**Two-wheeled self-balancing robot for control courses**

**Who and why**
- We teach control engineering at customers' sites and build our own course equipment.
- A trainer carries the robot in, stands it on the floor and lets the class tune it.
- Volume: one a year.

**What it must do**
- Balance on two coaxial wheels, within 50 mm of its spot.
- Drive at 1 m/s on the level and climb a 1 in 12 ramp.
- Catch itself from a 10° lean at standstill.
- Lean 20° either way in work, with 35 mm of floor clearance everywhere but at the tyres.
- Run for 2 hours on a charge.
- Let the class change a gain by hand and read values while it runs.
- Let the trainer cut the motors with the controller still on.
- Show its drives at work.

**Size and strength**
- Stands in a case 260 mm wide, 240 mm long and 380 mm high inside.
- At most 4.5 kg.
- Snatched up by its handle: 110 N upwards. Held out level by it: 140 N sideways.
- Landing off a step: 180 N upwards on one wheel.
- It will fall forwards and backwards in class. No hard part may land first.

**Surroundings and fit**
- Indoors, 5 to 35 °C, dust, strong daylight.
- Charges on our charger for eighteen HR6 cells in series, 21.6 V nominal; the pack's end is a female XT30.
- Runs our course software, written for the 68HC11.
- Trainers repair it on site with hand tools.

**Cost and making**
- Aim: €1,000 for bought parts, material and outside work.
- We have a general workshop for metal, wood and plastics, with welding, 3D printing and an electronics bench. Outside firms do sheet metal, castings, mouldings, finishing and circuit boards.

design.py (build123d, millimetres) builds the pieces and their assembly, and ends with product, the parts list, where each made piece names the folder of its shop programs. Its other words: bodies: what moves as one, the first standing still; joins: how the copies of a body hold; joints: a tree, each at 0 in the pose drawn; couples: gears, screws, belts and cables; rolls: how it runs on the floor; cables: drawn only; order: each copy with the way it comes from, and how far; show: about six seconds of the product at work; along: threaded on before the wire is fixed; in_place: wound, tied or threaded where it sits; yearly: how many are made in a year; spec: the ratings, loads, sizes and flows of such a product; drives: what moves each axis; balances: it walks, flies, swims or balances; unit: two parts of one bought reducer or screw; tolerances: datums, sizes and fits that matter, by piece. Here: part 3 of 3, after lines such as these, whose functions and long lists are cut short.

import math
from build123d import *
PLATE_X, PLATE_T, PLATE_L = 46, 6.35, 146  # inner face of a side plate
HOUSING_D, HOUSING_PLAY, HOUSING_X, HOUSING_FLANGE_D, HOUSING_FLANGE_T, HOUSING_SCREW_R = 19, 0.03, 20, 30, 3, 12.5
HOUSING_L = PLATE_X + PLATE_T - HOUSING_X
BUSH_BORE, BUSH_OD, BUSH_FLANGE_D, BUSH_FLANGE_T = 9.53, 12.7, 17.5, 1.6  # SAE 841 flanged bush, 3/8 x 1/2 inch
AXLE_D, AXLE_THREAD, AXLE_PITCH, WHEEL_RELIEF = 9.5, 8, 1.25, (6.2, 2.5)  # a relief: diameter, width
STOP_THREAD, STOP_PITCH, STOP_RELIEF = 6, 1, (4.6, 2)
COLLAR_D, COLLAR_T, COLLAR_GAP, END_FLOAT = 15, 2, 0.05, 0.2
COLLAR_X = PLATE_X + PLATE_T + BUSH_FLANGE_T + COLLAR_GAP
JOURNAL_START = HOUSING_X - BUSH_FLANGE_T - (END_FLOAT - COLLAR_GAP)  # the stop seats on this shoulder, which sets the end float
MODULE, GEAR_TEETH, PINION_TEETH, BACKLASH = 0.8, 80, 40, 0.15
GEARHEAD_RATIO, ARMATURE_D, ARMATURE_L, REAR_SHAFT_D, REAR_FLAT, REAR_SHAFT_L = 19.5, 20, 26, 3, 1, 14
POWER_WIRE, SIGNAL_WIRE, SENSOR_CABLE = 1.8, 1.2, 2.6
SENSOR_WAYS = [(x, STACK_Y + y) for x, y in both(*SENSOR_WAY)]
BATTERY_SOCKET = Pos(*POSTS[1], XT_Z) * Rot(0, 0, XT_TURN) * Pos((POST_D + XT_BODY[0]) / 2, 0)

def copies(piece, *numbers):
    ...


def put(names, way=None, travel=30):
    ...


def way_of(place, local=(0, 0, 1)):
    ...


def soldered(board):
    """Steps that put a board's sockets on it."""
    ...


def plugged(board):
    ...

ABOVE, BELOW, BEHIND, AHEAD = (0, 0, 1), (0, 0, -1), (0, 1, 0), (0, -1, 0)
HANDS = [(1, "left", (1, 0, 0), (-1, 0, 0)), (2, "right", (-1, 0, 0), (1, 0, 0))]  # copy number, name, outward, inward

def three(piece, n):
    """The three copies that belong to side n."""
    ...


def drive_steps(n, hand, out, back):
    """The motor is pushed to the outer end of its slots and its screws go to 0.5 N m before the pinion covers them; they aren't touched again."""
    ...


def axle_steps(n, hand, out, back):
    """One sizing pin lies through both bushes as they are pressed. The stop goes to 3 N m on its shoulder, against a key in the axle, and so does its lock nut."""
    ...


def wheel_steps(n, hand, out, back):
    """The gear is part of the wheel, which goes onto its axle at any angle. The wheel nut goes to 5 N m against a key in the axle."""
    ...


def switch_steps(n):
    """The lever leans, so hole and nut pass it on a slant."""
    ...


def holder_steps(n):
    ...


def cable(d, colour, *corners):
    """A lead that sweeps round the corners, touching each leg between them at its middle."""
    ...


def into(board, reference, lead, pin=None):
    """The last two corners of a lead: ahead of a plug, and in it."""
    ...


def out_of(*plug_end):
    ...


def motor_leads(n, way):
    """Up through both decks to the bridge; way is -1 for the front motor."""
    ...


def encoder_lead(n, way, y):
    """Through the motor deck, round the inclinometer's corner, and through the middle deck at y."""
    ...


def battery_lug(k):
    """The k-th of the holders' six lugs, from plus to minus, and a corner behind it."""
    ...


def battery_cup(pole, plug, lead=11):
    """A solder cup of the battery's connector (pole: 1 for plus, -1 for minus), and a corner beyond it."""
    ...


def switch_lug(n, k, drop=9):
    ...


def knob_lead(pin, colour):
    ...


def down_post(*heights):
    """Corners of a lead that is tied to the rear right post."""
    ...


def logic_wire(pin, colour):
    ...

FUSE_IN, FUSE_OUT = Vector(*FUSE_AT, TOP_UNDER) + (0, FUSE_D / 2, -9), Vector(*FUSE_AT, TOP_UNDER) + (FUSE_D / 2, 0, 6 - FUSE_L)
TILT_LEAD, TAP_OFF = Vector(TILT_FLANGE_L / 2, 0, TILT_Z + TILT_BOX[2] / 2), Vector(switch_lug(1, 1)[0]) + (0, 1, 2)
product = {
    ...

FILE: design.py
    "couples": [
        *[{"follows": f"{hand} pinion", "drive": f"{hand} wheel", "ratio": -GEAR_TEETH / PINION_TEETH, "between": [f"Pinion-{n}", f"Spur gear-{n}"]}
          for n, hand, *_ in HANDS],
        *[{"follows": f"{hand} armature", "drive": f"{hand} pinion", "ratio": -GEARHEAD_RATIO, "between": [f"Armature-{n}", f"Output shaft-{n}"], "unit": True}
          for n, hand, *_ in HANDS],
    ],
    "drives": [{"joint": f"{hand} wheel", "by": [f"Motor can-{n}", f"Armature-{n}"], "rated": 0.35, "peak": 1, "speed": 1080, "brake": False}
               for n, hand, *_ in HANDS],  # peak is at standstill on a charged pack, 24 V; speed is with no load on 21.6 V
    "balances": True,
    "rolls": {"along": list(AHEAD), "wheels": [["left wheel", "Tyre-1"], ["right wheel", "Tyre-2"]]},
    # Battery rail: 18 NiMH cells, 21.6 V, 1.1 A running and 3 A for seconds -> 2.5 A slow fuse -> XT30 plug -> power switch -> regulator J1 and its 0.75 A fuse.
    # That plug goes on the charger, so the fuse guards charging too; with it pulled, five screws free the pack. Every lug and cup is under heat-shrink.
    # Motor rail: power switch -> motor switch, the stop that cuts both drives -> bridge J1, 10 A; 21.6 V, 1 A running, 2.6 A stalled.
    # 5 V rail: the regulator's LM2594, 0.5 A, of which 0.2 A is used -> controller J1, with the battery's voltage for PE7.
    # Left and right motor: 0.5 A running, 1.3 A stalled, each on a DRV8871 (3.6 A, limited to 1.5 A), by 22 AWG pairs from bridge J3 and J4.
    # A resettable fuse in each winding's line holds 0.7 A, and 0.6 A in air of 45 C; it trips at about 1.1 A, 1.4 A at most, and cuts a stalled motor.
    # The controller is to cut first: a drive whose encoder stands for 2 s at over half duty, and both beyond 40 degrees of tilt. A watchdog reset lets them coast.
    # Bridge inputs: PA3 to PA6, by six wires between the two J2; the motor rail's voltage comes back to PE0.
    # Left and right encoder: two Hall latches each, 5 V 10 mA, to PA0 with PD2 and PA1 with PD3, by four-core cables to controller J3 and J4.
    # Inclinometer: 5 V 30 mA, tilt to PE1 and rate to PE2, by its own cable to J5. Knob: to PE3, by three wires to J6.
    # There is no brake or fan, and no cable crosses a joint. A jacketed cable ends in its plug as one core
    "cables": [
        *[cable(POWER_WIRE, "red", *battery_lug(k), *battery_lug(k + 1)[::-1]) for k in (1, 3)],
        cable(POWER_WIRE, "dark red", battery_lug(0)[0], FUSE_IN + (-12, 11, 0), FUSE_IN + (0, 11, 0), FUSE_IN),
        cable(POWER_WIRE, "dark red", FUSE_OUT, FUSE_OUT + (12, 0, 0), (4, 33, 250), (30, 56, 236), *battery_cup(1, True, 14)[::-1]),
        cable(POWER_WIRE, "black", *battery_lug(5), (58, 46, 258), (52, 68, 236), *battery_cup(-1, True, 14)[::-1]),
        cable(POWER_WIRE, "dark red", *battery_cup(1, False, 14), (37, 54, 282), (20, 38, 272), (-26, 36, 266), (-38, 44, 257), *switch_lug(1, 0, 14)[::-1]),
        cable(POWER_WIRE, "red", *switch_lug(1, 1), *switch_lug(2, 0)[::-1]),
        cable(POWER_WIRE, "dark red", TAP_OFF, *down_post(TAP_OFF.Z, 256, 232), *into("Regulator board-1", "J1", 18, 1)),
        cable(POWER_WIRE, "black", *battery_cup(-1, False, 14), (55, 75, 282), (50, 62, 258), (40, 60, 230), (22, 70, 228), *into("Regulator board-1", "J1", 14, 2)),
        cable(POWER_WIRE, "dark red", *switch_lug(2, 1, 12), (30, 34, 260), (62, 27, 258), (62, 28, 236), (45, 48, 220), (43, 66, 204),
              *into("Bridge board-1", "J1", 14, 1)),
        cable(POWER_WIRE, "black", *battery_cup(-1, False, 14), (50, 58, 283), (68, 36, 274), (66, 27, 256), (64, 27, 234), (45, 47, 217),
              (39, 66, 202), *into("Bridge board-1", "J1", 14, 2)),
        cable(SENSOR_CABLE, "black", *out_of("Regulator board-1", "J2", 14), *down_post(216, 184, 165), (-29, 54, 165), (-29, 52, 215),
              *into("Controller board-1", "J1", 17)),
        *[logic_wire(pin, colour) for pin, colour in enumerate(("brown", "red", "orange", "blue", "dark grey", "black"), 1)],
        *[knob_lead(pin, colour) for pin, colour in enumerate(("dark red", "dark grey", "black"), 1)],
        *motor_leads(1, -1), *motor_leads(2, 1),
        encoder_lead(1, -1, SENSOR_WAYS[0][1]), encoder_lead(2, 1, SENSOR_WAYS[1][1] + 3),
        cable(SENSOR_CABLE, "black", TILT_LEAD, TILT_LEAD + (14, 0, 0), (70, 16, 146), (70, 16, 174), (70, 13, 211), *into("Controller board-1", "J5", 13)),
    ],
    "order": [
        *[step for hand in HANDS for step in drive_steps(*hand)],
        *[axle_steps(*hand) for hand in HANDS],
        put("Axle block-1"), *[put(f"@{hand} axle", out, 50) for _, hand, out, _ in HANDS], *[put(f"@{hand} side", out, 160) for _, hand, out, _ in HANDS],
        put("Motor deck-1", ABOVE), put(copies("Compression limiter", *range(1, 7)), ABOVE),
        put(copies("Frame washer", *range(1, 7)), ABOVE), put(copies("Frame screw", *range(1, 7)), ABOVE),  # snug, so that the deck levels both plates
        *[put(three("Housing screw, thread lock", n), out) for n, _, out, _ in HANDS],  # to 1 N m; then all frame screws to 0.8 N m
        put(copies("Short standoff", 1, 2, 3, 4), ABOVE), put("Inclinometer-1", ABOVE), put(copies("Button screw", 1, 2, 3, 4), ABOVE, 40),
        put(copies("Lower post", 1, 2, 3), ABOVE, 40), put(copies("Compression limiter", 7, 8, 9), BELOW, 70),
        put(copies("Frame washer", 7, 8, 9), BELOW, 70), put(copies("Frame screw", 7, 8, 9), BELOW, 80), put("Lower bumper sleeve-1", ABOVE, 40),
        put(copies("Post stud", 1, 2, 3), ABOVE), put("Middle deck-1", ABOVE),
        put(copies("Motor grommet", 1, 2) + copies("Sensor grommet", 1, 2), ABOVE),  # round their leads, once the plugs are through
        put(copies("Short standoff", 5, 6, 7, 8), ABOVE),
        {"group": "bridge", "steps": [put("Bridge board-1"), *soldered("Bridge board-1")]},
        put("@bridge", ABOVE), put(copies("Tall standoff", 1, 2, 3, 4), ABOVE), *plugged("Bridge board-1"),
        {"group": "controller", "steps": [put("Controller board-1"), *soldered("Controller board-1"), put("Display header-1", ABOVE),
                                          put(copies("Display standoff", 1, 2, 3, 4), ABOVE), put(copies("Small screw, thread lock", 5, 6, 7, 8), BELOW),
                                          put(["Display board-1", "Display bezel-1", "Display glass-1"], ABOVE), put(copies("Small screw, thread lock", 9, 10, 11, 12), ABOVE)]},
        put("@controller", ABOVE), put(copies("Button screw", 5, 6, 7, 8), ABOVE), *plugged("Controller board-1"),
        {"group": "bracket", "steps": [put("Regulator bracket-1"), put(copies("Clinch standoff", 1, 2), AHEAD)]},
        put("@bracket", ABOVE, 50), put(copies("Button screw", 9, 10), ABOVE, 60),
        {"group": "regulator", "steps": [put("Regulator board-1"), *soldered("Regulator board-1")]},
        put("@regulator", BEHIND), put(copies("Button screw", 11, 12), BEHIND), *plugged("Regulator board-1"),
        put(copies("Upper post", 1, 2, 3), ABOVE, 50), put("Bumper sleeve-1", ABOVE, 110),
        *[holder_steps(n) for n in (1, 2, 3)],
        {"group": "battery", "steps": [put("Battery cradle-1"), put(copies("Clinch nut", 1, 2, 3, 4), BELOW, 40), put("Battery pad-2", ABOVE, 40),
                                       *[put(f"@pack {n}", ABOVE, 40) for n in (1, 2, 3)]]},
        {"group": "top", "steps": [
            put("Top deck-1"), put(["Potentiometer-1", "Potentiometer shaft-1"], BELOW), put("Potentiometer nut-1", ABOVE),
            *[step for n in (1, 2) for step in switch_steps(n)],
            put("Knob-1", ABOVE), put("Knob screw-1", (1, 0, 0)), put("Fuse holder-1", BELOW), put("Button screw-13", BELOW, 50),
            put("Handle stem-1", BELOW, 60), put("Stem washer-1", ABOVE, 50), put("Stem nut-1", ABOVE, 50), put("Handle disc-1", ABOVE), put("Stem nut-2", ABOVE),
            put("Battery pad-1", BELOW, 50), put("@battery", BELOW, 50), put(copies("Cradle screw", 1, 2, 3, 4), ABOVE)]},
        put("@top", ABOVE, 60), put(copies("Frame screw", 14, 15, 16), ABOVE),
        {"group": "socket", "steps": [put("Battery socket-1"), put(copies("Cup sleeve", 1, 2), ABOVE)]},
        {"group": "plug", "steps": [put("Battery plug-1"), put(copies("Cup sleeve", 3, 4), BELOW)]},
        put("@socket", way_of(BATTERY_SOCKET, (1, 0, 0))), {"put": ["Socket tie-1"], "in_place": "tied"}, put("@plug", BELOW, 12),
        *[step for hand in HANDS for step in wheel_steps(*hand)],
        put("Belly plate-1", BELOW), put(copies("Frame screw", *range(10, 14)), BELOW),
        put(copies("Bumper roll", 1, 2, 3), BEHIND),
        {"put": copies("Roll tie", 1, 2, 3, 4) + copies("Low roll tie", 1, 2) + copies("Sleeve tie", 1, 2, 3) + copies("Post tie", 1, 2, 3), "in_place": "tied"},
    ],
    "show": [
        {"move": {"knob": 120, "roll": -30}, "seconds": 0.7},
        {"move": {"knob": 0, "roll": 25}, "seconds": 0.6},
        {"move": {"roll": -15}, "seconds": 0.5},
        {"move": {"roll": 500}, "seconds": 2},
        {"move": {"roll": -25}, "seconds": 2},
        {"move": {"roll": 0}, "seconds": 0.5},
    ],
    "tolerances": {  # the two lengths that set the end float, with the bushes' flanges
        "Bush housing": {"features": [{"at": [(HOUSING_D + BUSH_OD) / 4, 0, z], "place": 0.03} for z in (0, HOUSING_L)]},
        "Half axle": {"datums": [[(COLLAR_D + AXLE_D) / 4, 0, 0], [AXLE_D / 2, 0, -PLATE_T]],
                      "features": [{"at": [(AXLE_D + STOP_RELIEF[0]) / 4, 0, JOURNAL_START - COLLAR_X], "place": 0.03}]},
    },
    "spec": {"grams": 3400, "volts": 21.6, "run_hours": 2, "size": [234, None, 334],
             "loads": [{"on": "Handle disc-1", "newtons": 110, "way": list(ABOVE)},  # snatched up by its handle, at three times its weight
                       {"on": "Handle disc-1", "newtons": 140, "way": list(AHEAD)},  # held out level by it
                       {"on": "Tyre-1", "newtons": 180, "way": list(ABOVE)}]},  # landing off a step
}
